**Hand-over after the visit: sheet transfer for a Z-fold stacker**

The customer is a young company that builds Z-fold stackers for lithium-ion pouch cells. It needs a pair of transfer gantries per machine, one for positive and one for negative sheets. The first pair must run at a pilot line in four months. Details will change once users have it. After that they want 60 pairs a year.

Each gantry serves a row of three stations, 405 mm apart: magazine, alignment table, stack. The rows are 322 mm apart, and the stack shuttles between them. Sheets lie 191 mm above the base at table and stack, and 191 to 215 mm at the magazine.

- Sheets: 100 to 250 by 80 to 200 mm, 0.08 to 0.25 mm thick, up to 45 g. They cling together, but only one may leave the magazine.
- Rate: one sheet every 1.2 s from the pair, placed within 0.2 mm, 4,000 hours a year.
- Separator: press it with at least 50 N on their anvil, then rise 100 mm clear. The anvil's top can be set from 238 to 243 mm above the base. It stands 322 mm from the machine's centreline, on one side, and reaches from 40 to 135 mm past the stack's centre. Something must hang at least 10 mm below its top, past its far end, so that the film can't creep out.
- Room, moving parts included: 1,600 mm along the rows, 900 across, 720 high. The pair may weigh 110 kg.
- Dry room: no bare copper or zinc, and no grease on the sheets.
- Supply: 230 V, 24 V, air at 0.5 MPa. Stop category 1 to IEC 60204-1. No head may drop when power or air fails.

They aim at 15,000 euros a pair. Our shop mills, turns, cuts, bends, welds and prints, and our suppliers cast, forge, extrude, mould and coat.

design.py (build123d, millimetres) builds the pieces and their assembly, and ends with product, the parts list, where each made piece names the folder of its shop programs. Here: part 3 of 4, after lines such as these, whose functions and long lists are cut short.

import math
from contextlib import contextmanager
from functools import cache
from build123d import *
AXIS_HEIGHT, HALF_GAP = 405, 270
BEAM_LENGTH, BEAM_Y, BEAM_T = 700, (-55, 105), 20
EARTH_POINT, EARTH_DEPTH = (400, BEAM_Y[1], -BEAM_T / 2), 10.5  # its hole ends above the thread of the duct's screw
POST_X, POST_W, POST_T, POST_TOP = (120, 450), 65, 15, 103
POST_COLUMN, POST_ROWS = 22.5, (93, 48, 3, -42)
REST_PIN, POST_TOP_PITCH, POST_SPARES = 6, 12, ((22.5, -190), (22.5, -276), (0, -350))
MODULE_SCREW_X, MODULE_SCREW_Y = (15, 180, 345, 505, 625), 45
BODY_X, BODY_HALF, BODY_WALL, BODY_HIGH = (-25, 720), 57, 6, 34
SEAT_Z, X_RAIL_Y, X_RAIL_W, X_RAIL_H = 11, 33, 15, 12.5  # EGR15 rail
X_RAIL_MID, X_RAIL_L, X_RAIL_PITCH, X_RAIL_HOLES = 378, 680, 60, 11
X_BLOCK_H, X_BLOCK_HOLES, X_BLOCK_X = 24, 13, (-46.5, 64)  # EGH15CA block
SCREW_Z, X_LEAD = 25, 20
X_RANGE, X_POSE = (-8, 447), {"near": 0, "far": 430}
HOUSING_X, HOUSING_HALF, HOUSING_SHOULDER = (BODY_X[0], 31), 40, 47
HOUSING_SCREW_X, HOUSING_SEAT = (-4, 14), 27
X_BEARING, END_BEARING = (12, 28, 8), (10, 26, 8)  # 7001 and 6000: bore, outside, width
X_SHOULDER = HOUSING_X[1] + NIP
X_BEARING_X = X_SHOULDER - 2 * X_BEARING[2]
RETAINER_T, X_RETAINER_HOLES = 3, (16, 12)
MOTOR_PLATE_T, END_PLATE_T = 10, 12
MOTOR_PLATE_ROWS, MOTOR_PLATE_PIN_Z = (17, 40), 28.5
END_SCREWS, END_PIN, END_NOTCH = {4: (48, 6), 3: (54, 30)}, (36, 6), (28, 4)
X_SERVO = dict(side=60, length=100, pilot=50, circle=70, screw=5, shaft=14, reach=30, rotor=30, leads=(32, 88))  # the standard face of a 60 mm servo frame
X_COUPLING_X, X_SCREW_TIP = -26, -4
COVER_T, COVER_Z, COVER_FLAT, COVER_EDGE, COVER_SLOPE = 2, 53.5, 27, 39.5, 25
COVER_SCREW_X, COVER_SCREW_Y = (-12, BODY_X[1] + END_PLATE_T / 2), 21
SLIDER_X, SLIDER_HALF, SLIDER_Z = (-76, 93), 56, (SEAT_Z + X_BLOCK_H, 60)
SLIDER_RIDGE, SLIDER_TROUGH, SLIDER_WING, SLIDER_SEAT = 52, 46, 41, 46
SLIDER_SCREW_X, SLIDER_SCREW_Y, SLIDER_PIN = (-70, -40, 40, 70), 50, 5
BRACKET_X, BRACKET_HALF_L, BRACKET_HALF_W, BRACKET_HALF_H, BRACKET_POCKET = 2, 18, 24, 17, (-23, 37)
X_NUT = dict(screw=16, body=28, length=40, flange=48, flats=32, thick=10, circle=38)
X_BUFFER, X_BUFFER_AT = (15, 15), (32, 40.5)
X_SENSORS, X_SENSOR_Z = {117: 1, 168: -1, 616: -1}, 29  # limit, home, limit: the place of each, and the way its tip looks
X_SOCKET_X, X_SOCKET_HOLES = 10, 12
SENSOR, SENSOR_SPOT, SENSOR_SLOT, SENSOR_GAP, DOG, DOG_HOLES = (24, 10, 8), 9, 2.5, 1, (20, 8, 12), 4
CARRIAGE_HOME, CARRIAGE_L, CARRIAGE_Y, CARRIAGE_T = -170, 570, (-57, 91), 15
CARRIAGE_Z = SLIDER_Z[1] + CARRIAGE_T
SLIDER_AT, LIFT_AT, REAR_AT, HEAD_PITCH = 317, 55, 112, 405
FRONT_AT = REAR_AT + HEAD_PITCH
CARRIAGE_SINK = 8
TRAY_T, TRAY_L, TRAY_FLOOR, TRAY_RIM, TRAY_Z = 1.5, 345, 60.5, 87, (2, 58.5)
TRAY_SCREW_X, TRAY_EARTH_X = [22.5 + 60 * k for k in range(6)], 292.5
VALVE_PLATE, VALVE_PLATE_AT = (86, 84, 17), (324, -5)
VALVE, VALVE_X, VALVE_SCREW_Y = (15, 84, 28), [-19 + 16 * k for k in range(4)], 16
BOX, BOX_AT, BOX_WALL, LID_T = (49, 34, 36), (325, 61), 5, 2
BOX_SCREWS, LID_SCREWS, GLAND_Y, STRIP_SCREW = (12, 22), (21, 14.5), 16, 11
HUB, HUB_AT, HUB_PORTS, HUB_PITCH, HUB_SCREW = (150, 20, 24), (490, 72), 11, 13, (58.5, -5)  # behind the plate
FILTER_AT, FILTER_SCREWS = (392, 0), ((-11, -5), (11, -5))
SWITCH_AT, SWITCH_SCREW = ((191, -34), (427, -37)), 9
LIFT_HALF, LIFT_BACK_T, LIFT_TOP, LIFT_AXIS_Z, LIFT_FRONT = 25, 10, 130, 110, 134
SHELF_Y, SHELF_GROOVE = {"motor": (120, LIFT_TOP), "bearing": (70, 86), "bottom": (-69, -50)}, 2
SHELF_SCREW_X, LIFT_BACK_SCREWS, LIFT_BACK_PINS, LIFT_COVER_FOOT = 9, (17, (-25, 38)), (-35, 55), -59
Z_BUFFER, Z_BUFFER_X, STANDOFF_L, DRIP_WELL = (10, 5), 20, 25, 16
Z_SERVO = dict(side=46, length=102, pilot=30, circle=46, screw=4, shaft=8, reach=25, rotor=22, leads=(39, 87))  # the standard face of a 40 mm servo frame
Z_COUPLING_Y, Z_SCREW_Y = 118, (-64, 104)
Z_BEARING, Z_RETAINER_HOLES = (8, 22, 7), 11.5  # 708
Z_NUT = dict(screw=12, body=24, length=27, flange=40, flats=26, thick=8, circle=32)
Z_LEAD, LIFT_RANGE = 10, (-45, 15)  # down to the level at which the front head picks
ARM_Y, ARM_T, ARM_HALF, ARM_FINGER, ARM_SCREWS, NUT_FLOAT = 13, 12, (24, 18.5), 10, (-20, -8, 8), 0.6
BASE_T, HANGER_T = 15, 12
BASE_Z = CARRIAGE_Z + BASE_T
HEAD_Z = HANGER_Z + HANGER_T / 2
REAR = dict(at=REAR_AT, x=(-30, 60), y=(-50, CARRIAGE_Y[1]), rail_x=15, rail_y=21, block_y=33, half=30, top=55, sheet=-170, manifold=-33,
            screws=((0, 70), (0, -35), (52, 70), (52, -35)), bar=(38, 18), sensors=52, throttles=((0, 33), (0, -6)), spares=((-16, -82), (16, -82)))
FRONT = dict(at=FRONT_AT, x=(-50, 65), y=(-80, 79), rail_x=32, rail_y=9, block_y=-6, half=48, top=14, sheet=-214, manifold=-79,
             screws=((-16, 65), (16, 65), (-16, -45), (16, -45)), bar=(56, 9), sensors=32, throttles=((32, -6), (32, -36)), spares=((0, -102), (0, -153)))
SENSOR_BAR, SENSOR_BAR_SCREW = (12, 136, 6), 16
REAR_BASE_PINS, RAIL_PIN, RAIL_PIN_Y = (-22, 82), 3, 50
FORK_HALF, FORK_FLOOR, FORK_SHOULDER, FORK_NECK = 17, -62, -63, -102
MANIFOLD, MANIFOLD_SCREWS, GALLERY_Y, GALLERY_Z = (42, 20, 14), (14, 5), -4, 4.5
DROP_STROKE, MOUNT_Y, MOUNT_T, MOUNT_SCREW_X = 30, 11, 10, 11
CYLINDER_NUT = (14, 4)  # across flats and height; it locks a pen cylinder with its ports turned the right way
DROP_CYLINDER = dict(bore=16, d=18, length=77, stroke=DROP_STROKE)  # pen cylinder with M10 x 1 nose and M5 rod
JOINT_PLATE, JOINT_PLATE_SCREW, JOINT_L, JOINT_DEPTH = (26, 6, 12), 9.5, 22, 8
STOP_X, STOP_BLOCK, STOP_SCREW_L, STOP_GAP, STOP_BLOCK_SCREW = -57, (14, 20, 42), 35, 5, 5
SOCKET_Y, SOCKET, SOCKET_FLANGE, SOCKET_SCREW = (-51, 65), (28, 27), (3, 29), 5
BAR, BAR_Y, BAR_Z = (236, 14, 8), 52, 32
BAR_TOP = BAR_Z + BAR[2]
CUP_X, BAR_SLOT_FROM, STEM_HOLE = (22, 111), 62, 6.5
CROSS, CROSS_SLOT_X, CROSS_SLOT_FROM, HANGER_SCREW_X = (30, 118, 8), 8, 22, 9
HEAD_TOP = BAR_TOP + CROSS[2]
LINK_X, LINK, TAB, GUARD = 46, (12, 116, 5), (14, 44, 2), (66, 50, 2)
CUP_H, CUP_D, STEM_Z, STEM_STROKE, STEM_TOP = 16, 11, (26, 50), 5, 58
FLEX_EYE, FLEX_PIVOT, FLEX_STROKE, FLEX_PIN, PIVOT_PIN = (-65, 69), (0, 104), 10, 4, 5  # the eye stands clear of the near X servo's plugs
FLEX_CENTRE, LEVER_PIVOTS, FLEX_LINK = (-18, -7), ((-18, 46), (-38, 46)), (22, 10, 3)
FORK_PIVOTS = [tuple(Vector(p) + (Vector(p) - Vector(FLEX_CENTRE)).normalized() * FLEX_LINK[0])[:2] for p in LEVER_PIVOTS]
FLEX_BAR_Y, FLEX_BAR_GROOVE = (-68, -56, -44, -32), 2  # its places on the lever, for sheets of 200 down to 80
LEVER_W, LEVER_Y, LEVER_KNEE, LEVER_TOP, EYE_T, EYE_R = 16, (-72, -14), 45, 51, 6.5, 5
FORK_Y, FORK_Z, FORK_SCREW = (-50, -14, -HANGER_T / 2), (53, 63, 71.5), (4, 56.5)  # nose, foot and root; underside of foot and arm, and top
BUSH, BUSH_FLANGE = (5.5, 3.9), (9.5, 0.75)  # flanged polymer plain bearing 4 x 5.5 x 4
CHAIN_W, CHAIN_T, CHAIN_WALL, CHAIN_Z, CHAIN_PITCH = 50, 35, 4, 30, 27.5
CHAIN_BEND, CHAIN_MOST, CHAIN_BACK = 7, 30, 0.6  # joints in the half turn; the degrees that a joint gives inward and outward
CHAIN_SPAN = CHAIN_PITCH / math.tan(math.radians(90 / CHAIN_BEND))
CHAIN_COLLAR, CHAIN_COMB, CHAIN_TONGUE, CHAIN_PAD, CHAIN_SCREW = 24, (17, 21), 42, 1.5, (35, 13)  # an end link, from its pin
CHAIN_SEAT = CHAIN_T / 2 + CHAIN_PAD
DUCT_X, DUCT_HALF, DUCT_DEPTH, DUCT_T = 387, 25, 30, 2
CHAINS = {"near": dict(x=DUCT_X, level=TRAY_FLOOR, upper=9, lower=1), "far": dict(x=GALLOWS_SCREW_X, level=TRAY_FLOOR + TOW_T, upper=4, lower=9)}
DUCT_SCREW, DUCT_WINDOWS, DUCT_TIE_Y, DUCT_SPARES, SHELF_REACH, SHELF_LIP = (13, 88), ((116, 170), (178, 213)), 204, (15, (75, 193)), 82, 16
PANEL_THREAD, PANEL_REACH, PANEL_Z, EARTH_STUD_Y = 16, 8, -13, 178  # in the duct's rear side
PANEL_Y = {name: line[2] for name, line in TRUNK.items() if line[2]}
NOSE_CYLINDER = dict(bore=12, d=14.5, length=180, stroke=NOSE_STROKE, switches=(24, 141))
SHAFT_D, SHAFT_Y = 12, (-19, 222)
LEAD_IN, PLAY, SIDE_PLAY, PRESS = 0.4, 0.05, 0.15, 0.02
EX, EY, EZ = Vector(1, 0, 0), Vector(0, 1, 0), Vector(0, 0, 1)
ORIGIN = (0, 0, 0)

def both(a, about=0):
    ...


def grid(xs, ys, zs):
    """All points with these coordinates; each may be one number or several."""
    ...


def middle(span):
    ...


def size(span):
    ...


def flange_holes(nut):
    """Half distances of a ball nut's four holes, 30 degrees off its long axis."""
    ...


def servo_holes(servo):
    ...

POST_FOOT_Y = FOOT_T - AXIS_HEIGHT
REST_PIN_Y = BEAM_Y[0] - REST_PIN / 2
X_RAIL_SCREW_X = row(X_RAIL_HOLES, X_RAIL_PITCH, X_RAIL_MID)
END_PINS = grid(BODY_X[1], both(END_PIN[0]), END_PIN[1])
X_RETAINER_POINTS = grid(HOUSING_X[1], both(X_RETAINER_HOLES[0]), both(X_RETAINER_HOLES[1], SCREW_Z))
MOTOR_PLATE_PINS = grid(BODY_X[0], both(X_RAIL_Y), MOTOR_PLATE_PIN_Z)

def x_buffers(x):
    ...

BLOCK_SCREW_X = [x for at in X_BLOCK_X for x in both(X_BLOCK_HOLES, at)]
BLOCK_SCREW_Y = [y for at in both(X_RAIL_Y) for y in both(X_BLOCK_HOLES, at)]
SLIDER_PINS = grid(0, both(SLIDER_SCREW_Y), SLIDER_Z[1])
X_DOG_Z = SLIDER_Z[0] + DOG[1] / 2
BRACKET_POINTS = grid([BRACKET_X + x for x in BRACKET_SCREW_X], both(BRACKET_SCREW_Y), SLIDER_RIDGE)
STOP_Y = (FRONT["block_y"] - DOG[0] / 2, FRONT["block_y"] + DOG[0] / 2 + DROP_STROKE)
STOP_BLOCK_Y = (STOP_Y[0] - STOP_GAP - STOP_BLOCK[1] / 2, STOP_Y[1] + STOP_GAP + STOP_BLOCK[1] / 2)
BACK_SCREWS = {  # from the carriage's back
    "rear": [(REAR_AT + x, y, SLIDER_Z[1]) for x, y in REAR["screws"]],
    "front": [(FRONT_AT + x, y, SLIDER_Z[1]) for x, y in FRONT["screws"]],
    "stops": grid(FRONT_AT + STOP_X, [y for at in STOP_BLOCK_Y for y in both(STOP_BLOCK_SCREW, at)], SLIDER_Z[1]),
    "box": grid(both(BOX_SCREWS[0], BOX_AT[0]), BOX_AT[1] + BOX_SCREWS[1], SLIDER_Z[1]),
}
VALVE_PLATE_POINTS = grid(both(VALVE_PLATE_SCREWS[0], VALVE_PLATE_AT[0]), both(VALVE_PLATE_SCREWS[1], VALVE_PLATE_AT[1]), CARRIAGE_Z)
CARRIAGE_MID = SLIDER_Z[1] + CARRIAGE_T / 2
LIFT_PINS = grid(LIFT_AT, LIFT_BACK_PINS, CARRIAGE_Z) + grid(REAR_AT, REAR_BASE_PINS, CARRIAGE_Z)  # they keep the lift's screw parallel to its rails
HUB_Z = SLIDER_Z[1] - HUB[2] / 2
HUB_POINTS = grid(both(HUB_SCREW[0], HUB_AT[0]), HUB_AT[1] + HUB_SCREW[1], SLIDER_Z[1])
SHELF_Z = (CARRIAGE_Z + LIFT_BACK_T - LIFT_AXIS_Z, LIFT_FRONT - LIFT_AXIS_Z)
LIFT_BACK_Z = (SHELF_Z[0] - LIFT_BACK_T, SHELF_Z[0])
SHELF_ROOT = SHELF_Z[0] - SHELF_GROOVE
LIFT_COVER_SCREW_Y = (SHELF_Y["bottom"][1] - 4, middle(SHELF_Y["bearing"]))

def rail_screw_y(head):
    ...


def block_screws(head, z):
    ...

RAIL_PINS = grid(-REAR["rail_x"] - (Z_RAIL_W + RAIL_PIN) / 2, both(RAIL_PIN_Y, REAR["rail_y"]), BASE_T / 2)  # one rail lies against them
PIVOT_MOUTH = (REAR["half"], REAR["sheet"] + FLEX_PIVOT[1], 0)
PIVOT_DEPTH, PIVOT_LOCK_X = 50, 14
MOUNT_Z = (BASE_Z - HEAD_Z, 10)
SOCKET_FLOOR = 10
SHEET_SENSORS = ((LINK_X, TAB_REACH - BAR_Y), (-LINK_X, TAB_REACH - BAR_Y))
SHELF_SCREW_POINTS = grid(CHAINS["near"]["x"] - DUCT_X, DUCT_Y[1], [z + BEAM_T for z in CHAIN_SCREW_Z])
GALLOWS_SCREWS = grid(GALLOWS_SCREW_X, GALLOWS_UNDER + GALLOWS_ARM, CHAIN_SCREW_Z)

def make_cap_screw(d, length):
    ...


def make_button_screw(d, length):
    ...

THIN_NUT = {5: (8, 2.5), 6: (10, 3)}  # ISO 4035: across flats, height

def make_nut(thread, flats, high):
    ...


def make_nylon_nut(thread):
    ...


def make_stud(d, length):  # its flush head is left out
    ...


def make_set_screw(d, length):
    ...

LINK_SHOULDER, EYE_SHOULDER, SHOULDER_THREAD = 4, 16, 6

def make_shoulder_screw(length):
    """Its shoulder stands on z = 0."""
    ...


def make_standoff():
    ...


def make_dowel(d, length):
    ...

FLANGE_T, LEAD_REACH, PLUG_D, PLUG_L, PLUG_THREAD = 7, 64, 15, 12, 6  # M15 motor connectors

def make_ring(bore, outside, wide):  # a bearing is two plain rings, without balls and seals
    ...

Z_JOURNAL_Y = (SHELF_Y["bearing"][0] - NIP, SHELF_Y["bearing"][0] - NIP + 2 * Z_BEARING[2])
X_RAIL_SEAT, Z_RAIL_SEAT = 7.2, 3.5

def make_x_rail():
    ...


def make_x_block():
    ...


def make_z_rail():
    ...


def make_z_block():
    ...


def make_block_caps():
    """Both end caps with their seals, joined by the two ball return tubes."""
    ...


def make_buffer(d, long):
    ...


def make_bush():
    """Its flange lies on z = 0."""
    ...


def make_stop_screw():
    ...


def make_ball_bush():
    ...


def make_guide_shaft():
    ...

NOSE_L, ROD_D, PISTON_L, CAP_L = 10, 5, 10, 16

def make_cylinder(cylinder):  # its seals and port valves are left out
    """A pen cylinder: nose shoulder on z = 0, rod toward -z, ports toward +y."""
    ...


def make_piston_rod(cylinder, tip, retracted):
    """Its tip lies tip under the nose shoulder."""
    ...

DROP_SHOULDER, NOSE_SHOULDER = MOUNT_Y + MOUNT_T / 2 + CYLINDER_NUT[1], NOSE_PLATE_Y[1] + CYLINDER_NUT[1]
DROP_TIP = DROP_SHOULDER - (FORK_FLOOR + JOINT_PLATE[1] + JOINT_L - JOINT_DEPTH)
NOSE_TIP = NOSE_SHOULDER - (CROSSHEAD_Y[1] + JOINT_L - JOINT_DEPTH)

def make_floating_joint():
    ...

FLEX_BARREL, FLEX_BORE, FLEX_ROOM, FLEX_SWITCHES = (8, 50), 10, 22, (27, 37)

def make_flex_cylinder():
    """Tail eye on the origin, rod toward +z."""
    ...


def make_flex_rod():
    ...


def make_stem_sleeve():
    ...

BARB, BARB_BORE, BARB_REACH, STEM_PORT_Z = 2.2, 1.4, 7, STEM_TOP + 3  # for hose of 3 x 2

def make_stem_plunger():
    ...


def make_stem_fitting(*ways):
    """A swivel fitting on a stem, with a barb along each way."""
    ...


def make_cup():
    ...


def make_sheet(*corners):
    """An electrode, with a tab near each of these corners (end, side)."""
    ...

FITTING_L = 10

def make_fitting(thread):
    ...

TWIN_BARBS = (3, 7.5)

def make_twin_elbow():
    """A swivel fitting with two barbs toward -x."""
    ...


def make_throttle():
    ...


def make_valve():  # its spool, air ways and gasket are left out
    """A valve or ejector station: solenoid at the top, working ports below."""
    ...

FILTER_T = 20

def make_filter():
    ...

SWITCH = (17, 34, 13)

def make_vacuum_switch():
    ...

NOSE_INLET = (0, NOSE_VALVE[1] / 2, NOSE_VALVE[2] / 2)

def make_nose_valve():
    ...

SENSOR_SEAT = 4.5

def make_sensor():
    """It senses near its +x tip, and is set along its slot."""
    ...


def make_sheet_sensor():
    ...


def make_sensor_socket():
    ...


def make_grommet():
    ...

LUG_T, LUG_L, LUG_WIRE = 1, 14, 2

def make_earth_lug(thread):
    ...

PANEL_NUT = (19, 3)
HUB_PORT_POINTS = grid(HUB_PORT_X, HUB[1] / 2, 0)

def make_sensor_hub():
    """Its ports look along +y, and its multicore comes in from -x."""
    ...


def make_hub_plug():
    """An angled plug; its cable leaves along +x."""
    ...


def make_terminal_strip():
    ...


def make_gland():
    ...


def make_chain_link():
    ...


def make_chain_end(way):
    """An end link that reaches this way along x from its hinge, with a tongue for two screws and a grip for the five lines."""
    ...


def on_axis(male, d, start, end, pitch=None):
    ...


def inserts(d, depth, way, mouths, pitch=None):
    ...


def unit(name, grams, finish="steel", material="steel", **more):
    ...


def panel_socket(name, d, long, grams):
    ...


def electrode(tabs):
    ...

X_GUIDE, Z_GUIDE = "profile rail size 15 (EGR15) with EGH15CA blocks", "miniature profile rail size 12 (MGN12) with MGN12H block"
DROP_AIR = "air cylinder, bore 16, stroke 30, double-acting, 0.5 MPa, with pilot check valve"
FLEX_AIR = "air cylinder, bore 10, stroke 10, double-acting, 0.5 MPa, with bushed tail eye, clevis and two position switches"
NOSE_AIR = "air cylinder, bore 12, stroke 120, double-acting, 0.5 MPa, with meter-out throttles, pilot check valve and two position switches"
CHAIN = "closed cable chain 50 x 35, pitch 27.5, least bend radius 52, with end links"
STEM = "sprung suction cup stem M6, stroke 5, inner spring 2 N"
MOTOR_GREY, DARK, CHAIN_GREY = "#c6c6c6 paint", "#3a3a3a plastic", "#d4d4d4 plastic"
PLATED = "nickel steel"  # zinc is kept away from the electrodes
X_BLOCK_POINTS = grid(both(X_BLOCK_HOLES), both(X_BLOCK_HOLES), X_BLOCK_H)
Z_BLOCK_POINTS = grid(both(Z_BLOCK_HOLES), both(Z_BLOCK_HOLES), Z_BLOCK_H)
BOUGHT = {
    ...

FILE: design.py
    "End bearing outer ring": (lambda: make_ring(15.1 + PLAY, *END_BEARING[1:]), {"bought": "BEARING 6000"}),
    "X rail": (make_x_rail, unit(X_GUIDE, 850)),
    "X block": (make_x_block, unit(X_GUIDE, 150, threads=inserts(4, 6.5, -EZ, X_BLOCK_POINTS))),
    "Z rail": (make_z_rail, unit(Z_GUIDE, 91)),
    "Z block": (make_z_block, unit(Z_GUIDE, 50, threads=inserts(3, 4.2, -EZ, Z_BLOCK_POINTS))),
    "Block end caps": (make_block_caps, unit(Z_GUIDE, 4, "#c8281e plastic", "acetal (POM)")),
    "X buffer": (lambda: make_buffer(*X_BUFFER), unit("urethane buffer 15 x 15 with M4 stud", 5, DARK, "TPU", threads=on_axis(True, 4, 0, -6))),
    "Z buffer": (lambda: make_buffer(*Z_BUFFER), unit("urethane buffer 10 x 5 with M4 stud", 1.5, DARK, "TPU", threads=on_axis(True, 4, 0, -6))),
    "Standoff": (make_standoff, unit("hexagon standoff M4 x 25, male and female", 8, PLATED, threads=on_axis(True, 4, 0, -6) + on_axis(False, 4, STANDOFF_L, STANDOFF_L - 8))),
    "Flanged bush": (make_bush, unit("flanged polymer plain bearing 4 x 5.5 x 4, dry-running", 0.12, "#55554f plastic", "acetal (POM)")),
    "Link screw": (lambda: make_shoulder_screw(LINK_SHOULDER), unit("shoulder screw 4 x 4, M3, with thread lock", 1.3, PLATED, threads=on_axis(True, 3, 0, -SHOULDER_THREAD))),
    "Eye screw": (lambda: make_shoulder_screw(EYE_SHOULDER), unit("shoulder screw 4 x 16, M3", 2.5, PLATED, threads=on_axis(True, 3, 0, -SHOULDER_THREAD))),
    "Stop screw": (make_stop_screw, unit("stop screw M6 x 35 with urethane tip", 9, threads=on_axis(True, 6, STOP_SCREW_L, 1))),
    "Ball bushing": (make_ball_bush, unit("flanged linear ball bushing with pilot LMKP12", 76)),
    "Guide shaft": (make_guide_shaft, unit("hardened linear shaft 12 g6, ends tapped M5 and M6", 210,
                                           threads=on_axis(False, 5, 0, 12) + on_axis(False, 6, size(SHAFT_Y), size(SHAFT_Y) - 12))),
    "Drop cylinder": (lambda: make_cylinder(DROP_CYLINDER), unit(DROP_AIR, 55, "stainless steel", threads=on_axis(True, 10, 0, -NOSE_L))),
    "Drop rod": (lambda: make_piston_rod(DROP_CYLINDER, DROP_TIP, False), unit(DROP_AIR, 18, threads=on_axis(True, 5, 12 - DROP_TIP, -DROP_TIP))),
    "Nose cylinder": (lambda: make_cylinder(NOSE_CYLINDER), unit(NOSE_AIR, 80, "stainless steel", threads=on_axis(True, 10, 0, -NOSE_L))),
    "Nose rod": (lambda: make_piston_rod(NOSE_CYLINDER, NOSE_TIP, True), unit(NOSE_AIR, 30, threads=on_axis(True, 5, 12 - NOSE_TIP, -NOSE_TIP))),
    "Flex cylinder": (make_flex_cylinder, unit(FLEX_AIR, 26, "#8c8c8c paint")),
    "Flex rod": (make_flex_rod, unit(FLEX_AIR, 14)),
    "Cylinder nut": (lambda: make_nut(10, *CYLINDER_NUT), unit("nose nut M10 x 1 for a pen cylinder", 3, PLATED, threads=on_axis(False, 10, 0, CYLINDER_NUT[1]))),
    "Floating joint": (make_floating_joint, unit("floating joint M5", 12, threads=on_axis(True, 5, 0, -5.5) + on_axis(False, 5, JOINT_L, JOINT_L - JOINT_DEPTH - 1.5))),
    "Stem sleeve": (make_stem_sleeve, unit(STEM, 3, "nickel", "brass", threads=on_axis(True, 6, *STEM_Z))),
    "Stem plunger": (make_stem_plunger, unit(STEM, 3, "stainless steel", threads=on_axis(False, 3, STEM_TOP, STEM_TOP - 4))),
    "Stem elbow": (lambda: make_stem_fitting(EX), unit("swivel barb elbow M3 for 3 mm hose", 1, "nickel", "brass", threads=on_axis(True, 3, 0, -3))),
    "Stem tee": (lambda: make_stem_fitting(EX, EY), unit("swivel barb tee M3 for 3 mm hose", 1.1, "nickel", "brass", threads=on_axis(True, 3, 0, -3))),
    "Suction cup": (make_cup, unit(f"suction cup {CUP_D} mm, antistatic NBR", 1, "black rubber", "rubber NBR")),
    "Electrode sheet": (lambda: make_sheet((1, 1)), electrode("one tab")),
    "Twin-tab sheet": (lambda: make_sheet((1, 1), (1, -1)), electrode("two tabs at one end")),
    "End-tab sheet": (lambda: make_sheet((1, -1), (-1, -1)), electrode("a tab at each end")),
    "Hose fitting": (lambda: make_fitting(5), unit("push-in fitting M5 for 3 mm hose", 3, "nickel", "brass", threads=on_axis(True, 5, 0, -4))),
    "Twin elbow": (make_twin_elbow, unit("swivel elbow M5 with two barbs for 3 mm hose", 3.5, "nickel", "brass", threads=on_axis(True, 5, 0, -4))),
    "Supply fitting": (lambda: make_fitting(8), unit("push-in fitting M8 for 6 mm hose", 7, "nickel", "brass", threads=on_axis(True, 8, 0, -4))),
    "Throttle": (make_throttle, unit("in-line meter-out throttle with M5 stud", 9, "#7d7d7d paint", "brass", threads=on_axis(True, 5, 0, -5))),
    "Solenoid valve": (make_valve, unit("5/2 solenoid valve 24 V 1 W, 15 mm", 70, "#8a8a84 paint", "aluminium")),
    "Ejector": (make_valve, unit("vacuum ejector -70 kPa with supply and blow-off valves 24 V 2 W, 15 mm", 75, "#8a8a84 paint", "aluminium")),
    "Filter unit": (make_filter, unit("twin vacuum dust filter with regulator", 85, "#777777 paint", "aluminium")),

    "Vacuum switch": (make_vacuum_switch, unit("vacuum switch 24 V, 0 to -100 kPa", 22, "#9c9c9c plastic", "PBT-GF30")),
    "Nose valve": (make_nose_valve, unit("5/2 solenoid valve 24 V 1 W, flat", 60, "#606060 paint", "aluminium", threads=inserts(5, 5, -EY, [NOSE_INLET]))),
    "Limit sensor": (make_sensor, unit("inductive home and limit switch 24 V", 5, DARK, "PBT-GF30")),
    "Sheet sensor": (make_sheet_sensor, unit("reflective photoelectric sensor 24 V", 9, "#b0b0b0 plastic", "PBT-GF30", threads=on_axis(False, 3, 0, -7))),
    "Sensor socket": (make_sensor_socket, unit("keyed M12 socket for three 24 V sensors or valves", 15, DARK, "PA6")),
    "Sensor hub": (make_sensor_hub, unit("passive distribution box 24 V 4 A, eleven M8 ports, with gland for an 18-core cable", 110, DARK, "PA6", threads=inserts(8, 6, -EY, HUB_PORT_POINTS, 1))),
    "Hub plug": (make_hub_plug, unit("keyed angled M8 plug, moulded on its cable", 5, DARK, "TPU", threads=on_axis(True, 8, 0, -5, 1))),
    "Power socket": panel_socket("keyed M17 servo power socket, 630 V 9 A, three phases, earth, and a brake pair set apart", 17, 18, 28),
    "Signal socket": panel_socket("keyed M16 socket, 19 poles, 60 V 3 A", 16, 13, 22),
    "Encoder socket": panel_socket("keyed M12 socket, 8 poles, screened", 12, 14, 18),
    "Air socket": panel_socket("push-in bulkhead union for 6 mm hose", 10, 12, 20),
    "Panel nut": (lambda: make_nut(PANEL_THREAD, *PANEL_NUT), unit("panel nut M16 x 1.5", 3, "nickel", "brass", threads=on_axis(False, PANEL_THREAD, 0, PANEL_NUT[1], 1.5))),
    "Earth lug M6": (lambda: make_earth_lug(6), unit("serrated ring lug M6 for a 2.5 mm2 earth wire", 1.3, "tin", "copper")),
    "Earth lug M4": (lambda: make_earth_lug(4), unit("serrated ring lug M4 for a 2.5 mm2 earth wire", 1, "tin", "copper")),
    "Grommet": (make_grommet, unit("edge grommet for a 40 x 35 window in 2 mm sheet", 1, "#d2d2d2 plastic", "rubber EPDM")),
    "Terminal strip": (make_terminal_strip, unit("two-level spring terminal strip 24 V 4 A, eight poles", 12, "green plastic", "PA6")),
    "Gland": (make_gland, unit("cable gland M10 x 1", 6, "nickel", "brass", threads=on_axis(True, 10, 0, -5))),
    "Chain link": (make_chain_link, unit(CHAIN, 18, CHAIN_GREY, "PA6")),
    "Chain fixed end": (lambda: make_chain_end(-1), unit(CHAIN, 28, CHAIN_GREY, "PA6")),
    "Chain moving end": (lambda: make_chain_end(1), unit(CHAIN, 22, CHAIN_GREY, "PA6")),
    "Thin nut M5": (lambda: make_nut(5, *THIN_NUT[5]), {"bought": "ISO4035 M5", "finish": PLATED}),
    "Thin nut M6": (lambda: make_nut(6, *THIN_NUT[6]), {"bought": "ISO4035 M6", "finish": PLATED}),
    "Earth nut": (lambda: make_nut(6, 10, 5.2), {"bought": "ISO4032 M6", "finish": PLATED}),
    "Nylon nut M3": (lambda: make_nylon_nut(3), {"bought": "ISO10511 M3", "finish": PLATED}),
    "Nylon nut M4": (lambda: make_nylon_nut(4), {"bought": "ISO10511 M4", "finish": PLATED}),
}
PLANNED_THREADS = {"Stop block": {"threads": inserts(6, STOP_BLOCK[1], EY, [(0, -STOP_BLOCK[1] / 2, HEAD_Z - CARRIAGE_Z)])}}
LOCKED = "Button screw with thread lock"  # they clamp thin sheet and the collars
FASTENERS = {"Cap screw": ("ISO4762", make_cap_screw), LOCKED: ("ISO7380", make_button_screw), "Dowel": ("ISO2338", make_dowel),
             "Set screw": ("ISO4026", make_set_screw), "Press-in stud": ("STUD", make_stud)}


# ================================================================ assembly line
class Frame:
    """Where a unit stands, and the body that it moves with. The near gantry's frames are mirrored."""

    def __init__(self, origin, axes, body):
        self.origin, self.axes, self.body = Vector(origin), axes, body
        self.hand = round(axes[0].cross(axes[1]).dot(axes[2]))

    def way(self, v):
        return sum((axis * k for axis, k in zip(self.axes, Vector(v))), Vector())

    def point(self, p=ORIGIN):
        return self.origin + self.way(p)

    def at(self, p=ORIGIN, body=None):
        return Frame(self.point(p), self.axes, body or self.body)

    def on(self, body):
        return self.at(ORIGIN, body)

    def location(self, p, z, x, over):
        """In a mirrored frame a piece is reversed along the axis across which it is symmetric."""
        x = x or (EY if abs(z.X) > 0.9 else EX)
        x_sign, z_sign = (self.hand if over == axis else 1 for axis in "xz")
        return Location(Plane(self.point(p), x_dir=self.way(x) * x_sign, z_dir=self.way(z) * z_sign))


PLACES, BODIES, STEPS = {}, {"frame": []}, [[]]
JOINS, JOINTS, COUPLES, LOOPS, STOPS, DRIVES, TOOLS, CABLES, FEET, PLUNGERS, FLOWS = ([] for _ in range(11))


def numbers(v):
    return [round(k, 4) + 0.0 for k in v]


def copies(name, frame, points=(ORIGIN,), z=EZ, x=None, over="y"):
    """Places a copy at each point, with the piece's z and x along those ways, and names them."""
    places, names = PLACES.setdefault(name, []), []
    for p in points:
        places.append(frame.location(p, z, x, over))
        names.append(f"{name}-{len(places)}")
    BODIES.setdefault(frame.body, []).extend(names)
    return names


def put(names, frame, way, travel=60):
    STEPS[-1].append({"put": names, "from": numbers(frame.way(way)), "travel": travel})
    return names


def fit(name, frame, way, points=(ORIGIN,), travel=60, **turn):
    """Places copies and puts them in, coming from way."""
    return put(copies(name, frame, points, **turn), frame, way, travel)


def screws(d, length, frame, way, points, kind="Cap screw"):
    """Screws whose heads look along way and bear at points."""
    return fit(f"{kind} M{d}x{length}", frame, way, points, travel=length + 25, z=way)


def dowels(d, length, frame, way, points, pressed_in):
    """Dowels whose deep ends lie at points."""
    pins = fit(f"Dowel {d}x{length}", frame, way, points, travel=length + 40, z=way)
    join(pins, pressed_in, "press")
    return pins


def join(names, other, how):
    JOINS.extend([name, other, how] for name in names)


def fit_round(name, frame, p, z, *path, x=None):
    """Places a copy that comes in round a corner; the path leads from its place outward."""
    STEPS[-1].append({"put": copies(name, frame, [p], z=z, x=x), "path": [numbers(frame.way(move)) for move in path]})


def studs(length, frame, points, sheet):
    join(fit(f"Press-in stud M4x{length}", frame, -EY, points, travel=30, z=EY), sheet, "press")


@contextmanager
def aside(group, frame, way, travel=80):
    """What is put in here is built aside, and then goes in as one."""
    STEPS.append([])
    yield
    steps = STEPS.pop()
    STEPS[-1].append({"group": group, "steps": steps})
    put([f"@{group}"], frame, way, travel)


def joint(name, kind, on, frame, p, axis, span=None, **more):
    JOINTS.append({"name": name, "type": kind, "on": on.body, "moves": frame.body, "at": numbers(frame.point(p)), "axis": numbers(frame.way(axis)),
                   **({"range": list(span)} if span else {}), **more})


def screw_force(torque, lead):
    return round(torque * 2 * math.pi / lead * 1000 * 0.9)


def servo_drive(name, motor, torque, lead, **more):
    DRIVES.append({"joint": name, "by": motor, "rated": screw_force(torque, lead), "peak": screw_force(3 * torque, lead), "speed": lead * 3000 // 60, **more})


def air_drive(name, cylinder, bore, rod, speed):
    """At 0.5 MPa: rated on the rod's side, peak on the full piston."""
    DRIVES.append({"joint": name, "by": cylinder, "rated": round(0.5 * math.pi / 4 * (bore**2 - rod**2)), "peak": round(0.5 * math.pi / 4 * bore**2), "speed": speed})


def fit_bearing(name, fixed, turning, p, z, way):
    inner, outer = copies(f"{name} inner ring", turning, [p], z=z), copies(f"{name} outer ring", fixed, [p], z=z)
    put(inner + outer, fixed, way)
    return inner[0], outer[0]


def fit_servo(name, servo, fixed, turning, p, z, x, length):
    """A servo with its four screws and the plugs of its two leads."""
    motor = put(copies(f"{name} servo", fixed, [p], z=z, x=x, over="x") + copies(f"{name} rotor", turning, [p], z=z), fixed, -z)
    y, holes = z.cross(x), servo_holes(servo)
    screws(servo["screw"], length, fixed, -z, [Vector(p) + x * a + y * b - z * FLANGE_T for a in holes for b in holes])
    mouths = [Vector(p) + y * (servo["side"] / 2 + LEAD_REACH) - z * k for k in servo["leads"]]
    fit("Lead plug", fixed, y, mouths, travel=30, z=y)
    return motor


def fit_dog(frame, p, way, along, name="Dog", **turn):
    dog, = fit(name, frame, way, [p], z=way, x=along, travel=30, **turn)
    screws(3, 20, frame, way, [Vector(p) + way * DOG[2] + along * k for k in both(DOG_HOLES)])
    return dog


def screw_in_cylinder(name, cylinder, fixed, shoulder, moving, nut_y, travel):
    """A pen cylinder goes in from above; its nose nut locks it in its plate, and a thin nut locks its rod in the floating joint."""
    with aside(name, moving, EY, travel):
        put(cylinder, moving, EY)
        fit("Cylinder nut", fixed, -EY, [(0, shoulder - CYLINDER_NUT[1], 0)], z=EY, travel=80)
        fit("Thin nut M5", moving, -EY, [(0, nut_y, 0)], z=EY, travel=20)


def fit_sensors(frame, way, tips):
    """Sensors, each at its point, with its tip looking its own way."""
    put([name for p, tip in tips for name in copies("Limit sensor", frame, [p], z=way, x=tip)], frame, way, 30)
    screws(3, 10, frame, way, [Vector(p) + way * SENSOR_SEAT for p, _ in tips])


def fit_sensor_socket(frame, p, way):
    fit("Sensor socket", frame, way, [p], z=way)
    screws(3, 10, frame, way, [Vector(p) + way * SENSOR_SEAT + EX * x for x in both(X_SOCKET_HOLES)])


def build_posts(side, gantry):
    for x in POST_X:
        post = gantry.at((x, 0, -BEAM_T))
        with aside(f"{side} post {x}", post, EY):
            foot, = fit("Post foot", post, EY, [(0, -AXIS_HEIGHT, 0)], z=EY, over="x")
            plate, = fit("Post plate", post, EY, over="x")
            rib, = fit("Post rib", post, -EZ, [(0, POST_FOOT_Y, -POST_T)], z=EX, x=-EZ, over="z", travel=100)
            join([plate, rib], foot, "weld")  # MAG fillets
            join([rib], plate, "weld")
            dowels(REST_PIN, 20, post, EZ, grid(both(POST_COLUMN), REST_PIN_Y, -12), plate)
        FEET.append(foot)  # four M10 screws and two dowels, which come with the stacker's base, hold it
    fit(f"Beam {side}", gantry, EZ, over="z")
    screws(6, 20, gantry, -EZ, grid([x for at in POST_X for x in both(POST_COLUMN, at)], POST_ROWS, -BEAM_T - POST_T + 6.5))


def build_module(side, gantry, carriage):
    slider, spindle = carriage.at((SLIDER_AT, 0, 0)), gantry.on(f"{side} x screw")
    on_axis_at = lambda x: (x, 0, SCREW_Z)
    with aside(f"{side} module", gantry, EZ):
        section, = fit("Module body", gantry, EZ)
        fit("X rail", gantry, EZ, grid(X_RAIL_MID, both(X_RAIL_Y), SEAT_Z))
        screws(4, 16, gantry, EZ, grid(X_RAIL_SCREW_X, both(X_RAIL_Y), SEAT_Z + X_RAIL_SEAT))
        housing, = fit("Bearing housing", gantry, EZ)
        screws(5, 25, gantry, EZ, grid(HOUSING_SCREW_X, both(X_RAIL_Y), HOUSING_SEAT))
        bearings = [fit_bearing("X bearing", gantry, spindle, on_axis_at(X_BEARING_X + k * X_BEARING[2]), EX, EX) for k in (0, 1)]
        fit("X retainer", gantry, EX, [on_axis_at(X_SHOULDER)], z=EX)
        screws(4, 10, gantry, EX, [(X_SHOULDER + RETAINER_T, y, z) for _, y, z in X_RETAINER_POINTS])
        fit("X buffer", gantry, EX, x_buffers(HOUSING_X[1]), z=EX, travel=10)
        fit("X block", slider, EX, grid(X_BLOCK_X[0], both(X_RAIL_Y), SEAT_Z), travel=720)
        with aside(f"{side} ball screw", gantry, EX, travel=780):
            shaft, nut = put(copies("X ball screw", spindle, [on_axis_at(0)], z=EX) + copies("X ball nut", slider, [on_axis_at(BRACKET_X + BRACKET_HALF_L)], z=EX), gantry, EZ)
            bearings.append(fit_bearing("End bearing", gantry, spindle, on_axis_at(BODY_X[1]), EX, EX))  # pressed on while the screw's bare tip stands on the anvil
            fit("Nut bracket", slider, -EX, [on_axis_at(BRACKET_X)], travel=650)
            wide, high = flange_holes(X_NUT)
            screws(4, 16, slider, EX, grid(BRACKET_X + BRACKET_HALF_L + X_NUT["thick"], both(wide), both(high, SCREW_Z)))
        fit("X lock nut", spindle, -EX, [on_axis_at(X_BEARING_X)], z=-EX)
        coupling, = fit("X coupling", spindle, -EX, [on_axis_at(X_COUPLING_X)], z=EX)
        dowels(4, 16, gantry, -EX, [(x + 9, y, z) for x, y, z in MOTOR_PLATE_PINS], housing)
        fit("Motor plate", gantry, -EX)
        face = BODY_X[0] - MOTOR_PLATE_T
        screws(4, 12, gantry, -EX, grid(face + 4.5, both(X_RAIL_Y), MOTOR_PLATE_ROWS))
        motor = fit_servo("X", X_SERVO, gantry, spindle, on_axis_at(face), EX, EZ, 16)
        fit("X block", slider, EX, grid(X_BLOCK_X[1], both(X_RAIL_Y), SEAT_Z), travel=720)
        dowels(4, 16, gantry, EX, [(x - 9, y, z) for x, y, z in END_PINS], section)
        with aside(f"{side} end plate", gantry, EX):
            fit("End plate", gantry, EX)
            fit("X buffer", gantry, -EX, x_buffers(BODY_X[1]), z=-EX, travel=20)
        for d, (y, z) in END_SCREWS.items():
            screws(d, 16, gantry, EX, grid(BODY_X[1] + END_PLATE_T - 4, both(y), z))
        body, = fit("Slider", slider, EZ)
        screws(4, 16, slider, EZ, grid(BLOCK_SCREW_X, BLOCK_SCREW_Y, SLIDER_SEAT))
        screws(4, 12, slider, EZ, [(x, y, z - 4.5) for x, y, z in BRACKET_POINTS])
        dowels(SLIDER_PIN, 20, slider, EZ, [(x, y, z - 10) for x, y, z in SLIDER_PINS], body)
        fit("Module cover", gantry, EZ)
        screws(4, 8, gantry, EZ, grid(COVER_SCREW_X, both(COVER_SCREW_Y), COVER_Z + COVER_T), LOCKED)
        fit_sensors(gantry, -EY, [((x, -BODY_HALF, X_SENSOR_Z), EX * tip) for x, tip in X_SENSORS.items()])
        fit_sensor_socket(gantry, (X_SOCKET_X, -BODY_HALF, X_SENSOR_Z), -EY)
        fit_dog(slider, (0, -SLIDER_HALF, X_DOG_Z), -EY, EX, "X dog", over="x")
    screws(6, 20, gantry, -EZ, grid(MODULE_SCREW_X, both(MODULE_SCREW_Y), 9 - BEAM_T))
    join([shaft, motor[1]], coupling, "clamp")
    join([inner for inner, _ in bearings], shaft, "press")  # a transition fit at nominal size; the lock nut clamps the thrust pair
    joint(f"{side} x", "slide", gantry, slider, on_axis_at(0), EX, [x - X_POSE[side] for x in X_RANGE])  # the controller's range; the buffers lie past it
    joint(f"{side} x screw", "hinge", gantry, spindle, on_axis_at(X_BEARING_X), EX)
    COUPLES.append({"follows": f"{side} x screw", "drive": f"{side} x", "ratio": -360 / X_LEAD, "between": [shaft, nut], "unit": True})
    servo_drive(f"{side} x", motor, 1.27, X_LEAD)


def build_base(name, head, carriage, moving):
    """A rail base with its two guides and its sensor bar."""
    plate, moving = carriage.at((head["at"], 0, 0)), moving.at((head["at"], 0, 0))
    face, = fit(f"{name.title()} base", plate, EZ, [(0, 0, BASE_Z - BASE_T / 2)], over="z")
    if name == "rear":
        dowels(RAIL_PIN, 12, plate, EZ, [(x, y, BASE_Z + 2.5 - 12) for x, y, _ in RAIL_PINS], face)
    screws(5, 16, carriage, -EZ, [(x, y, z + CARRIAGE_SINK) for x, y, z in BACK_SCREWS[name]])
    fit("Z rail", plate, EZ, grid(both(head["rail_x"]), head["rail_y"], BASE_Z), x=EY)
    screws(3, 10, plate, EZ, grid(both(head["rail_x"]), rail_screw_y(head), BASE_Z + Z_RAIL_SEAT))
    for x in both(head["rail_x"]):
        at = [(x, head["block_y"], BASE_Z)]
        put(copies("Z block", moving, at, x=EY) + copies("Block end caps", moving, at, x=EY), plate, EY, 125)
    x, y = head["bar"]
    fit("Sensor bar", plate, EZ, [(x, y, BASE_Z)], over="x")
    screws(3, 12, plate, EZ, grid(x, both(SENSOR_BAR_SCREW, y), BASE_Z + SENSOR_BAR[2]))
    fit_sensors(plate, EZ, [((x, y + end * head["sensors"], BASE_Z + SENSOR_BAR[2]), -end * EY) for end in (-1, 1)])


def build_lift(side, carriage, rear):
    lift = carriage.at((LIFT_AT, 0, LIFT_AXIS_Z))
    spindle, arm = lift.on(f"{side} lift screw"), lift.on(rear.body)
    on_axis_at = lambda y: (0, y, 0)
    under, floor = SHELF_Y["bearing"][0], SHELF_Y["bottom"][1]

    def fit_shelf(name, *path):
        level, group = middle(SHELF_Y[name]), f"{side} {name} shelf"
        with aside(group, lift, EZ):
            plate, = fit(f"{name.title()} shelf", lift, EZ, [on_axis_at(SHELF_Y[name][0])], over="x")
            dowels(4, 12, lift, -EZ, [(0, level, SHELF_ROOT + 7)], plate)
        if path:
            STEPS[-1][-1] = {"put": [f"@{group}"], "path": [numbers(lift.way(move)) for move in path]}
        screws(4, 12, lift, -EZ, grid(both(SHELF_SCREW_X), level, LIFT_BACK_Z[0] + 4.5))

    with aside(f"{side} lift", lift, EZ):
        fit("Lift back", lift, EZ, over="x")
        fit_shelf("bearing")
        bearings = [fit_bearing("Z bearing", lift, spindle, on_axis_at(Z_JOURNAL_Y[0] + k * Z_BEARING[2]), EY, -EY) for k in (1, 0)]
        fit("Standoff", lift, -EY, grid(both(Z_BUFFER_X), under, 0), z=-EY, x=EZ, travel=20)
        fit("Z retainer", lift, -EY, [on_axis_at(Z_JOURNAL_Y[0])], z=-EY)
        screws(3, 8, lift, -EY, grid(both(Z_RETAINER_HOLES), Z_JOURNAL_Y[0] - RETAINER_T, both(Z_RETAINER_HOLES)))
        fit("Z buffer", lift, -EY, grid(both(Z_BUFFER_X), under - STANDOFF_L, 0), z=-EY, travel=20)
        flange = ARM_Y + ARM_T / 2
        with aside(f"{side} lift spindle", lift, -EY, travel=180):
            shaft, nut = put(copies("Z ball screw", spindle, z=EY) + copies("Z ball nut", arm, [on_axis_at(flange)], z=EY, x=EZ), lift, EZ)
            fit("Nut arm", arm, -EY, [on_axis_at(ARM_Y)], travel=100)
            deep, wide = flange_holes(Z_NUT)
            screws(4, 16, arm, EY, grid(both(wide), flange + Z_NUT["thick"], both(deep)))
        fit("Z lock nut", spindle, EY, [on_axis_at(Z_JOURNAL_Y[1])], z=EY)
        coupling, = fit("Z coupling", spindle, EY, [on_axis_at(Z_COUPLING_Y)], z=-EY, x=-EZ)
        fit_shelf("motor")
        motor = fit_servo("Z", Z_SERVO, lift, spindle, on_axis_at(LIFT_TOP), -EY, EX, 16)
        fit_shelf("bottom", EZ * 6, EY * -60)
        fit("Z buffer", lift, EY, grid(both(Z_BUFFER_X), floor, 0), z=EY, travel=10)
    screws(5, 16, lift, EZ, grid(both(LIFT_BACK_SCREWS[0]), LIFT_BACK_SCREWS[1], LIFT_BACK_Z[1] - 5))
    fit(f"Lift cover {side}", lift, EZ, over="z")
    screws(3, 8, lift, EZ, grid(0, LIFT_COVER_SCREW_Y, SHELF_Z[1] + COVER_T), LOCKED)
    join([shaft, motor[1]], coupling, "clamp")
    join([inner for inner, _ in bearings], shaft, "press")  # a transition fit at nominal size; the lock nut clamps the pair
    joint(f"{side} lift", "slide", carriage, rear, (REAR_AT, REAR["block_y"], BASE_Z), EY, LIFT_RANGE)  # the controller's range; the buffers lie past it
    joint(f"{side} lift screw", "hinge", carriage, spindle, on_axis_at(under), EY)
    COUPLES.append({"follows": f"{side} lift screw", "drive": f"{side} lift", "ratio": -360 / Z_LEAD, "between": [shaft, nut], "unit": True})
    servo_drive(f"{side} lift", motor, 0.32, Z_LEAD, brake=True)


def build_stems(bar, points):
    """Sprung stems, each on a slide of its own, with their nuts and cups."""
    for p in points:
        name = f"cup {len(PLACES.get('Suction cup', [])) + 1}"
        stem = bar.at(p)
        plunger = stem.on(name)
        PLUNGERS.append(plunger)
        _, tube = put(copies("Stem sleeve", stem) + copies("Stem plunger", plunger), bar, EZ)
        fit("Thin nut M6", stem, EZ, [(0, 0, BAR_TOP)], travel=25)
        fit("Thin nut M6", stem, -EZ, [(0, 0, BAR_Z - THIN_NUT[6][1])], travel=30)
        outward, inward = math.copysign(1, p[0]), -math.copysign(1, p[1])
        if abs(p[0]) > CUP_X[0]:
            fit("Stem elbow", plunger, EZ, [(0, 0, STEM_TOP)], x=-outward * EX, travel=10)
        else:
            fit("Stem tee", plunger, EZ, [(0, 0, STEM_TOP)], x=outward * EX if outward == inward else inward * EY, travel=10)
        join(fit("Suction cup", plunger, -EZ, travel=20), tube, "press")
        joint(name, "slide", bar, plunger, (0, 0, BAR_Z), EZ, (0, STEM_STROKE))


def cups(y):
    """The places of a bar's stems, set for the longest sheet; a cup that a small sheet doesn't cover is capped."""
    return grid([x for k in CUP_X for x in both(k)], y, 0)


def build_head(name, head, moving):
    """A hanger with its cup frame; the frames of both gantries look the same way."""
    hanger = moving.at((head["at"], 0, HEAD_Z))
    frame = Frame(hanger.point((0, head["sheet"], 0)), (EX, EY, EZ), moving.body)
    bars = both(BAR_Y) if name == "front" else (BAR_Y,)
    fit(f"{name.title()} hanger", hanger, EZ, over="x")
    cross, = fit("Cross plate" if name == "front" else "Rear cross plate", frame, -EZ, [(0, 0, BAR_TOP)])
    screws(4, 16, frame, -EZ, grid(both(HANGER_SCREW_X), 0, BAR_TOP))
    fit("Cup bar", frame, -EZ, grid(0, bars, BAR_Z))
    screws(4, 16, frame, EZ, grid(both(CROSS_SLOT_X), bars, HEAD_TOP))
    build_stems(frame, [p for y in bars for p in cups(y)])
    block_at = hanger.at((0, head["manifold"], HANGER_T / 2))
    fit("Manifold", block_at, EZ, over="x")
    screws(3, 25, block_at, EZ, grid(both(MANIFOLD_SCREWS[0]), MANIFOLD_SCREWS[1], MANIFOLD[2]))
    fit("Hose fitting", block_at, EZ, [(0, GALLERY_Y, MANIFOLD[2])], travel=20)
    for way in (EX, -EX):
        fit("Twin elbow", block_at, way, [way * MANIFOLD[0] / 2 + Vector(0, GALLERY_Y, GALLERY_Z)], z=way, travel=20)
    if name == "rear":
        mouths = ((MANIFOLD[0] / 2 + TWIN_BARBS[1], GALLERY_Y - BARB_REACH, GALLERY_Z), (0, GALLERY_Y, MANIFOLD[2] + FITTING_L - 1))
        FLOWS.append({"of": "air", "bar": 0.7, "in": numbers(block_at.point(mouths[0])), "out": numbers(block_at.point(mouths[1])), "bore": 1.2})
    fit_dog(hanger, (head["half"], head["block_y"], 0), EX, EY)
    TOOLS.append({"on": cross, "at": numbers(frame.point((0, 0, BAR_TOP))), "payload_kg": 0.045})  # the sheet hangs lower, on the cups
    return hanger, frame


def hang_head(head, hanger):
    screws(3, 12, hanger, EZ, block_screws(head, HANGER_T / 2 - 3))
    fit("Throttle", hanger, EZ, [(x, y, HANGER_T / 2) for x, y in head["throttles"]], x=EY, travel=20)


def build_flex(side, hanger, frame):
    """The slanted cylinder, and the lever on four links that lifts the bar at the sheet's edge."""
    eye, pivot = Vector(0, *FLEX_EYE), Vector(0, *FLEX_PIVOT)
    flap, barrel, rod = (frame.on(f"{side} flex {name}") for name in ("flap", "barrel", "rod"))
    slant = (eye - pivot).normalized()
    fit("Flex fork", frame, -EY)
    screws(3, 16, frame, -EY, grid(both(FORK_SCREW[0]), FORK_Y[1], FORK_SCREW[1]))
    cylinder = put(copies("Flex cylinder", barrel, [pivot], z=slant) + copies("Flex rod", rod, [pivot], z=slant), frame, -EY, 90)
    mouth_side = EX * hanger.hand
    fit(f"Dowel {PIVOT_PIN}x40", hanger, mouth_side, [(hanger.hand * (PIVOT_MOUTH[0] - PIVOT_DEPTH), *PIVOT_MOUTH[1:])], z=mouth_side, travel=80)
    screws(3, 3, hanger, EZ, [(hanger.hand * PIVOT_LOCK_X, PIVOT_MOUTH[1], PIVOT_PIN / 2 + 3)], "Set screw")
    with aside(f"{side} flex lever", frame, -EZ, travel=90):
        lever, = fit("Flex lever", flap, -EZ)
        for way in (EX, -EX):
            join(fit("Flanged bush", flap, way, [eye + way * (EYE_T / 2 + BUSH_FLANGE[1])], z=-way, travel=15), lever, "press")
    fit("Eye screw", rod, EX, [eye - EX * EYE_SHOULDER / 2], z=EX, travel=40)
    fit("Nylon nut M3", rod, -EX, [eye - EX * EYE_SHOULDER / 2], z=-EX, travel=15)
    for k, (way, upper, lower) in enumerate((way, Vector(0, *a), Vector(0, *b)) for a, b in zip(FORK_PIVOTS, LEVER_PIVOTS) for way in (EX, -EX)):
        link, face = frame.on(f"{side} flex link {k + 1}"), way * LEVER_W / 2
        with aside(link.body, frame, way, travel=20):
            plate, = fit("Flex link", link, way, [upper + face + way * (PLAY + BUSH_FLANGE[1])], z=way, x=(lower - upper).normalized())
            join(fit("Flanged bush", link, -way, [p + face + way * PLAY for p in (upper, lower)], z=way, travel=15), plate, "press")
        fit("Link screw", frame, way, [upper + face], z=way, travel=30)
        fit("Link screw", flap, way, [lower + face], z=way, travel=30)
        middle_of = face + way * LINK_SHOULDER / 2
        joint(link.body, "hinge", frame, link, upper + middle_of, EX)
        if k:
            LOOPS.append({"between": [link.body, flap.body], "at": numbers(frame.point(lower + middle_of)), "axis": [1, 0, 0]})
        else:
            joint(flap.body, "hinge", link, flap, lower + middle_of, -EX)
    y = FLEX_BAR_Y[0]
    fit("Flex bar", flap, -EZ, [(0, y, BAR_Z)])
    screws(4, 12, flap, -EZ, [(0, y, BAR_Z)])
    fit("Guard plate", flap, EZ, [(0, y, BAR_TOP)], travel=20)
    screws(3, 8, flap, EZ, [(LINK_X, y, BAR_TOP + GUARD[2])], LOCKED)
    build_stems(flap, cups(y))
    joint(f"{side} flex swivel", "hinge", frame, barrel, pivot, EX)
    joint(f"{side} flex", "slide", barrel, rod, pivot + slant * FLEX_BARREL[1], -slant, (0, FLEX_STROKE))
    LOOPS.append({"between": [rod.body, flap.body], "at": numbers(frame.point(eye)), "axis": [1, 0, 0]})
    air_drive(f"{side} flex", cylinder, FLEX_BORE, 4, 100)


def build_rear_head(side, rear):
    with aside(f"{side} rear head", rear, -EY, travel=130):
        hanger, frame = build_head("rear", REAR, rear)
        build_flex(side, hanger, frame)
    screws(4, 20, hanger, EZ, grid(ARM_SCREWS, ARM_Y, HANGER_T / 2 + ARM_FINGER))
    hang_head(REAR, hanger)
    return frame


def build_front_head(side, carriage, front):
    plate = carriage.at((FRONT_AT, 0, HEAD_Z))
    with aside(f"{side} front head", front, EZ):
        hanger, frame = build_head("front", FRONT, front)
        fit("Slotted link", frame, EZ, [(LINK_X, 0, BAR_TOP)], travel=20)
        screws(3, 12, frame, EZ, grid(LINK_X, both(BAR_Y), BAR_TOP + LINK[2]))
        fit("Sensor tab", frame, EZ, [(-LINK_X, -BAR_Y, BAR_TOP)], travel=20)
        screws(3, 8, frame, EZ, [(-LINK_X, -BAR_Y, BAR_TOP + TAB[2])])
        for (x, y), thick, length in zip(SHEET_SENSORS, (LINK[2], TAB[2]), (10, 8)):
            fit("Sheet sensor", frame, -EZ, [(x, y, BAR_TOP)])
            screws(3, length, frame, EZ, [(x, y, BAR_TOP + thick)])
        fit("Joint plate", hanger, EY, [(0, FORK_FLOOR, 0)], over="x", travel=90)
        screws(3, 12, hanger, EY, grid(both(JOINT_PLATE_SCREW), FORK_FLOOR + JOINT_PLATE[1], 0))
        fit("Floating joint", hanger, EY, [(0, FORK_FLOOR + JOINT_PLATE[1], 0)], z=EY, travel=90)
        dog = fit_dog(hanger, (-FRONT["half"], FRONT["block_y"], 0), -EX, EY)
    hang_head(FRONT, hanger)
    nose = [(0, DROP_SHOULDER, 0)]
    cylinder = copies("Drop cylinder", plate, nose, z=EY, x=-EX, over="x") + copies("Drop rod", hanger, nose, z=EY)
    screw_in_cylinder(f"{side} drop cylinder", cylinder, plate, DROP_SHOULDER, hanger, FORK_FLOOR + JOINT_PLATE[1] + JOINT_L, 90)
    for k, (y, way) in enumerate(zip(STOP_Y, (-EY, EY))):
        seat_y = STOP_BLOCK_Y[k] + way.Y * STOP_BLOCK[1] / 2
        with aside(f"{side} stop screw {k + 1}", plate, way, travel=45):
            stop, = fit("Stop screw", plate, way, [(STOP_X, y, 0)], z=way)
            fit("Thin nut M6", plate, -way, [(STOP_X, seat_y, 0)], z=way, travel=40)
        STOPS.append({"joint": f"{side} drop", "at": k * DROP_STROKE, "between": [dog, stop]})
    joint(f"{side} drop", "slide", carriage, front, (FRONT_AT, FRONT["block_y"], BASE_Z), EY, (0, DROP_STROKE))
    air_drive(f"{side} drop", cylinder, DROP_CYLINDER["bore"], ROD_D, 250)
    return frame

def build_carriage(side, carriage):
    rear, front = carriage.on(f"{side} rear head"), carriage.on(f"{side} front head")
    from_back = lambda d, length, name: screws(d, length, carriage, -EZ, [(x, y, z + CARRIAGE_SINK) for x, y, z in BACK_SCREWS[name]])
    with aside(f"{side} carriage", carriage, EZ):
        plate, = fit(f"Carriage plate {side}", carriage, EZ, over="z")
        dowels(4, 16, carriage, EZ, [(x, y, z - 9) for x, y, z in LIFT_PINS], plate)
        build_base("rear", REAR, carriage, rear)
        build_base("front", FRONT, carriage, front)
        build_lift(side, carriage, rear)
        base_at = carriage.at((FRONT_AT, 0, 0))
        fit("Cylinder mount", base_at, EZ, [(0, MOUNT_Y, HEAD_Z)])
        screws(3, 35, base_at, EZ, grid(both(MOUNT_SCREW_X), MOUNT_Y, HEAD_Z + MOUNT_Z[1]))
        fit("Stop block", base_at, EZ, grid(STOP_X, STOP_BLOCK_Y, CARRIAGE_Z))
        from_back(4, 16, "stops")
        fit("Nose socket", base_at, EX, grid(FRONT["x"][1], SOCKET_Y, BASE_Z - BASE_T / 2), z=EX)
        screws(3, 16, base_at, EX, grid(FRONT["x"][1] + SOCKET_FLOOR, [y for at in SOCKET_Y for y in both(SOCKET_SCREW, at)], BASE_Z - BASE_T / 2))
        box = carriage.at((*BOX_AT, CARRIAGE_Z))
        fit("Junction box", box, EZ, over="x")
        from_back(3, 12, "box")
        fit("Terminal strip", box, EY, [(0, BOX_WALL + 1, BOX[2] / 2)], z=EY)
        screws(3, 8, box, EY, grid(both(STRIP_SCREW), BOX_WALL + 4, BOX[2] / 2))
        for way in (EX, -EX):
            fit("Gland", box, way, [way * BOX[0] / 2 + Vector(0, GLAND_Y, BOX[2] / 2)], z=way, travel=20)
        fit("Box lid", box, EY, [(0, BOX[1], BOX[2] / 2)], z=EY)
        screws(3, 8, box, EY, grid(both(LID_SCREWS[0]), BOX[1] + LID_T, both(LID_SCREWS[1], BOX[2] / 2)), LOCKED)
        hub = carriage.at((*HUB_AT, HUB_Z))
        fit("Sensor hub", hub, -EZ, over="z")
        screws(3, 30, carriage, -EZ, [(x, y, z - HUB[2]) for x, y, z in HUB_POINTS])
        fit("Hub plug", hub, EY, HUB_PORT_POINTS, z=EY, x=EZ, travel=20)
    screws(5, 20, carriage, EZ, grid([SLIDER_AT + x for x in SLIDER_SCREW_X], both(SLIDER_SCREW_Y), CARRIAGE_Z - 5.5))
    frames = build_rear_head(side, rear), build_front_head(side, carriage, front)
    valves = carriage.at((*VALVE_PLATE_AT, CARRIAGE_Z))
    fit("Valve plate", valves, EZ)
    screws(4, 20, carriage, EZ, [(x, y, z + VALVE_PLATE[2] - 5) for x, y, z in VALVE_PLATE_POINTS])
    fit("Supply fitting", valves, -EX, [(-VALVE_PLATE[0] / 2, 0, VALVE_PLATE[2] / 2)], z=-EX, travel=20)
    fit("Solenoid valve", valves, EZ, grid(VALVE_X[::3], 0, VALVE_PLATE[2]), over="x")
    fit("Ejector", valves, EZ, grid(VALVE_X[1:3], 0, VALVE_PLATE[2]), over="x")
    screws(3, 30, valves, EZ, grid(VALVE_X, both(VALVE_SCREW_Y), VALVE_PLATE[2] + VALVE[2] - 4))
    fit("Filter unit", carriage, EZ, [(*FILTER_AT, CARRIAGE_Z)], over="x")
    screws(3, 20, carriage, EZ, [(FILTER_AT[0] + x, FILTER_AT[1] + y, CARRIAGE_Z + FILTER_T - 6) for x, y in FILTER_SCREWS])
    fit("Vacuum switch", carriage, EZ, [(x, y, CARRIAGE_Z) for x, y in SWITCH_AT], over="x")
    screws(3, 16, carriage, EZ, [(x, k, CARRIAGE_Z + SWITCH[2] - 3) for x, y in SWITCH_AT for k in both(SWITCH_SCREW, y)])
    return frames


def chain_pins(turns):
    """Where each pin of a chain lies from the first, and the way on from it, when its joints are turned by so many degrees."""
    pin, heading, pins = Vector(), 180, []
    for turn in turns:
        heading += turn
        way = Vector(math.cos(math.radians(heading)), math.sin(math.radians(heading)))
        pins.append((pin, way))
        pin += way * CHAIN_PITCH
    return pins


def chain_turns(side, x):
    """The turn of each joint when the carriage has run x: the bend rolls half as far, and both ends keep their level."""
    upper, lower = CHAINS[side]["upper"], CHAINS[side]["lower"]
    start, span = upper - x / 2 / CHAIN_PITCH, CHAIN_BEND
    for _ in range(12):
        turns = [180 / span * max(0, min(k + 1, start + span) - max(k, start)) for k in range(upper + CHAIN_BEND + lower)]
        end, _ = chain_pins(turns)[-1]
        start += (end.X - x - (lower - upper) * CHAIN_PITCH) / 2 / CHAIN_PITCH
        span *= -CHAIN_SPAN / end.Y
    return turns


def build_chain(side, gantry, carriage):
    """Link by link from the fixed end to the carriage; gives each link's frame and way."""
    chain, turns = CHAINS[side], chain_turns(side, 0)
    first = gantry.at((chain["x"] - CHAIN_SCREW[0], chain["level"] + CHAIN_SEAT + CHAIN_SPAN, CHAIN_Z))
    inside = CHAIN_T / 2 - CHAIN_WALL
    fit("Chain fixed end", first, -EY, x=-EX, over="z", travel=40)
    if side == "near":
        screws(4, 16, gantry.at((DUCT_X, 0, -BEAM_T)), EY, SHELF_SCREW_POINTS, LOCKED)
    else:
        screws(4, 20, gantry, EY, GALLOWS_SCREWS)
    fit("Nylon nut M4", first, -EY, grid(CHAIN_SCREW[0], inside, both(CHAIN_SCREW[1])), z=-EY, travel=20)
    *pins, (end, _) = chain_pins(turns)
    last = first.at(end, carriage.body)
    fit("Chain moving end", last, EY, over="z", travel=40)
    fit("Nylon nut M4", last, EY, grid(CHAIN_SCREW[0], -inside, both(CHAIN_SCREW[1])), z=EY, travel=20)
    links, axis = [], EZ * gantry.hand
    for k, ((pin, way), turn) in enumerate(zip(pins, turns)):
        link = first.at(pin, f"{side} chain {k + 1}")
        STEPS[-1].append({"put": copies("Chain link", link, x=way, over="z"), "in_place": "opened"})
        joint(link.body, "hinge", links[-1][0] if links else gantry, link, ORIGIN, axis, numbers((-CHAIN_BACK - turn, CHAIN_MOST - turn)), limp=True)
        links.append((link, way))
    LOOPS.append({"between": [links[-1][0].body, carriage.body], "at": numbers(last.origin), "axis": numbers(gantry.way(axis))})
    return first, links, last


def build_duct(side, gantry):
    """The duct with its four sockets and its earth stud. Every face under an earth lug is masked, and stays bare."""
    duct = gantry.at((DUCT_X, 0, -BEAM_T))
    outside, inside, way_out = -DUCT_HALF, DUCT_T - DUCT_HALF, EY * 170
    with aside(f"{side} duct", duct, -EZ, travel=120):
        plate, = fit("Duct plate", duct, EZ, over="x")
        join(fit(f"Duct channel {side}", duct, -EZ, over="z") + fit(f"Chain shelf {side}", duct, EZ, over="z"), plate, "weld")  # TIG stitches
        join(fit("Grommet", duct, EZ, over="x", travel=100), plate, "snap")
        for name, y in PANEL_Y.items():
            fit(f"{name.title()} socket", duct, -EX, [(outside, y, PANEL_Z)], z=-EX, travel=30)
            fit_round("Panel nut", duct, (inside, y, PANEL_Z), EX, EX * 12, way_out)
        stud = duct.at((0, EARTH_STUD_Y, PANEL_Z))
        fit("Earth lug M6", stud, -EX, [(outside, 0, 0)], z=-EX, x=-EZ, travel=20)
        screws(6, 12, stud, -EX, [(outside - LUG_T, 0, 0)])
        fit_round("Earth lug M6", stud, (inside, 0, 0), EX, EX * 14, way_out, x=-EY)
        fit_round("Earth nut", stud, (inside + LUG_T, 0, 0), EX, EX * 14, way_out)
    screws(4, 12, duct, -EZ, grid(both(DUCT_SCREW[0]), DUCT_SCREW[1], -DUCT_T))
    fit("Earth lug M6", gantry, EY, [EARTH_POINT], z=EY, travel=10)
    screws(6, 10, gantry, EY, [Vector(EARTH_POINT) + EY * LUG_T])


TRAY_EARTH = Vector(TRAY_EARTH_X, CARRIAGE_Y[1] + TRAY_T, CARRIAGE_MID)
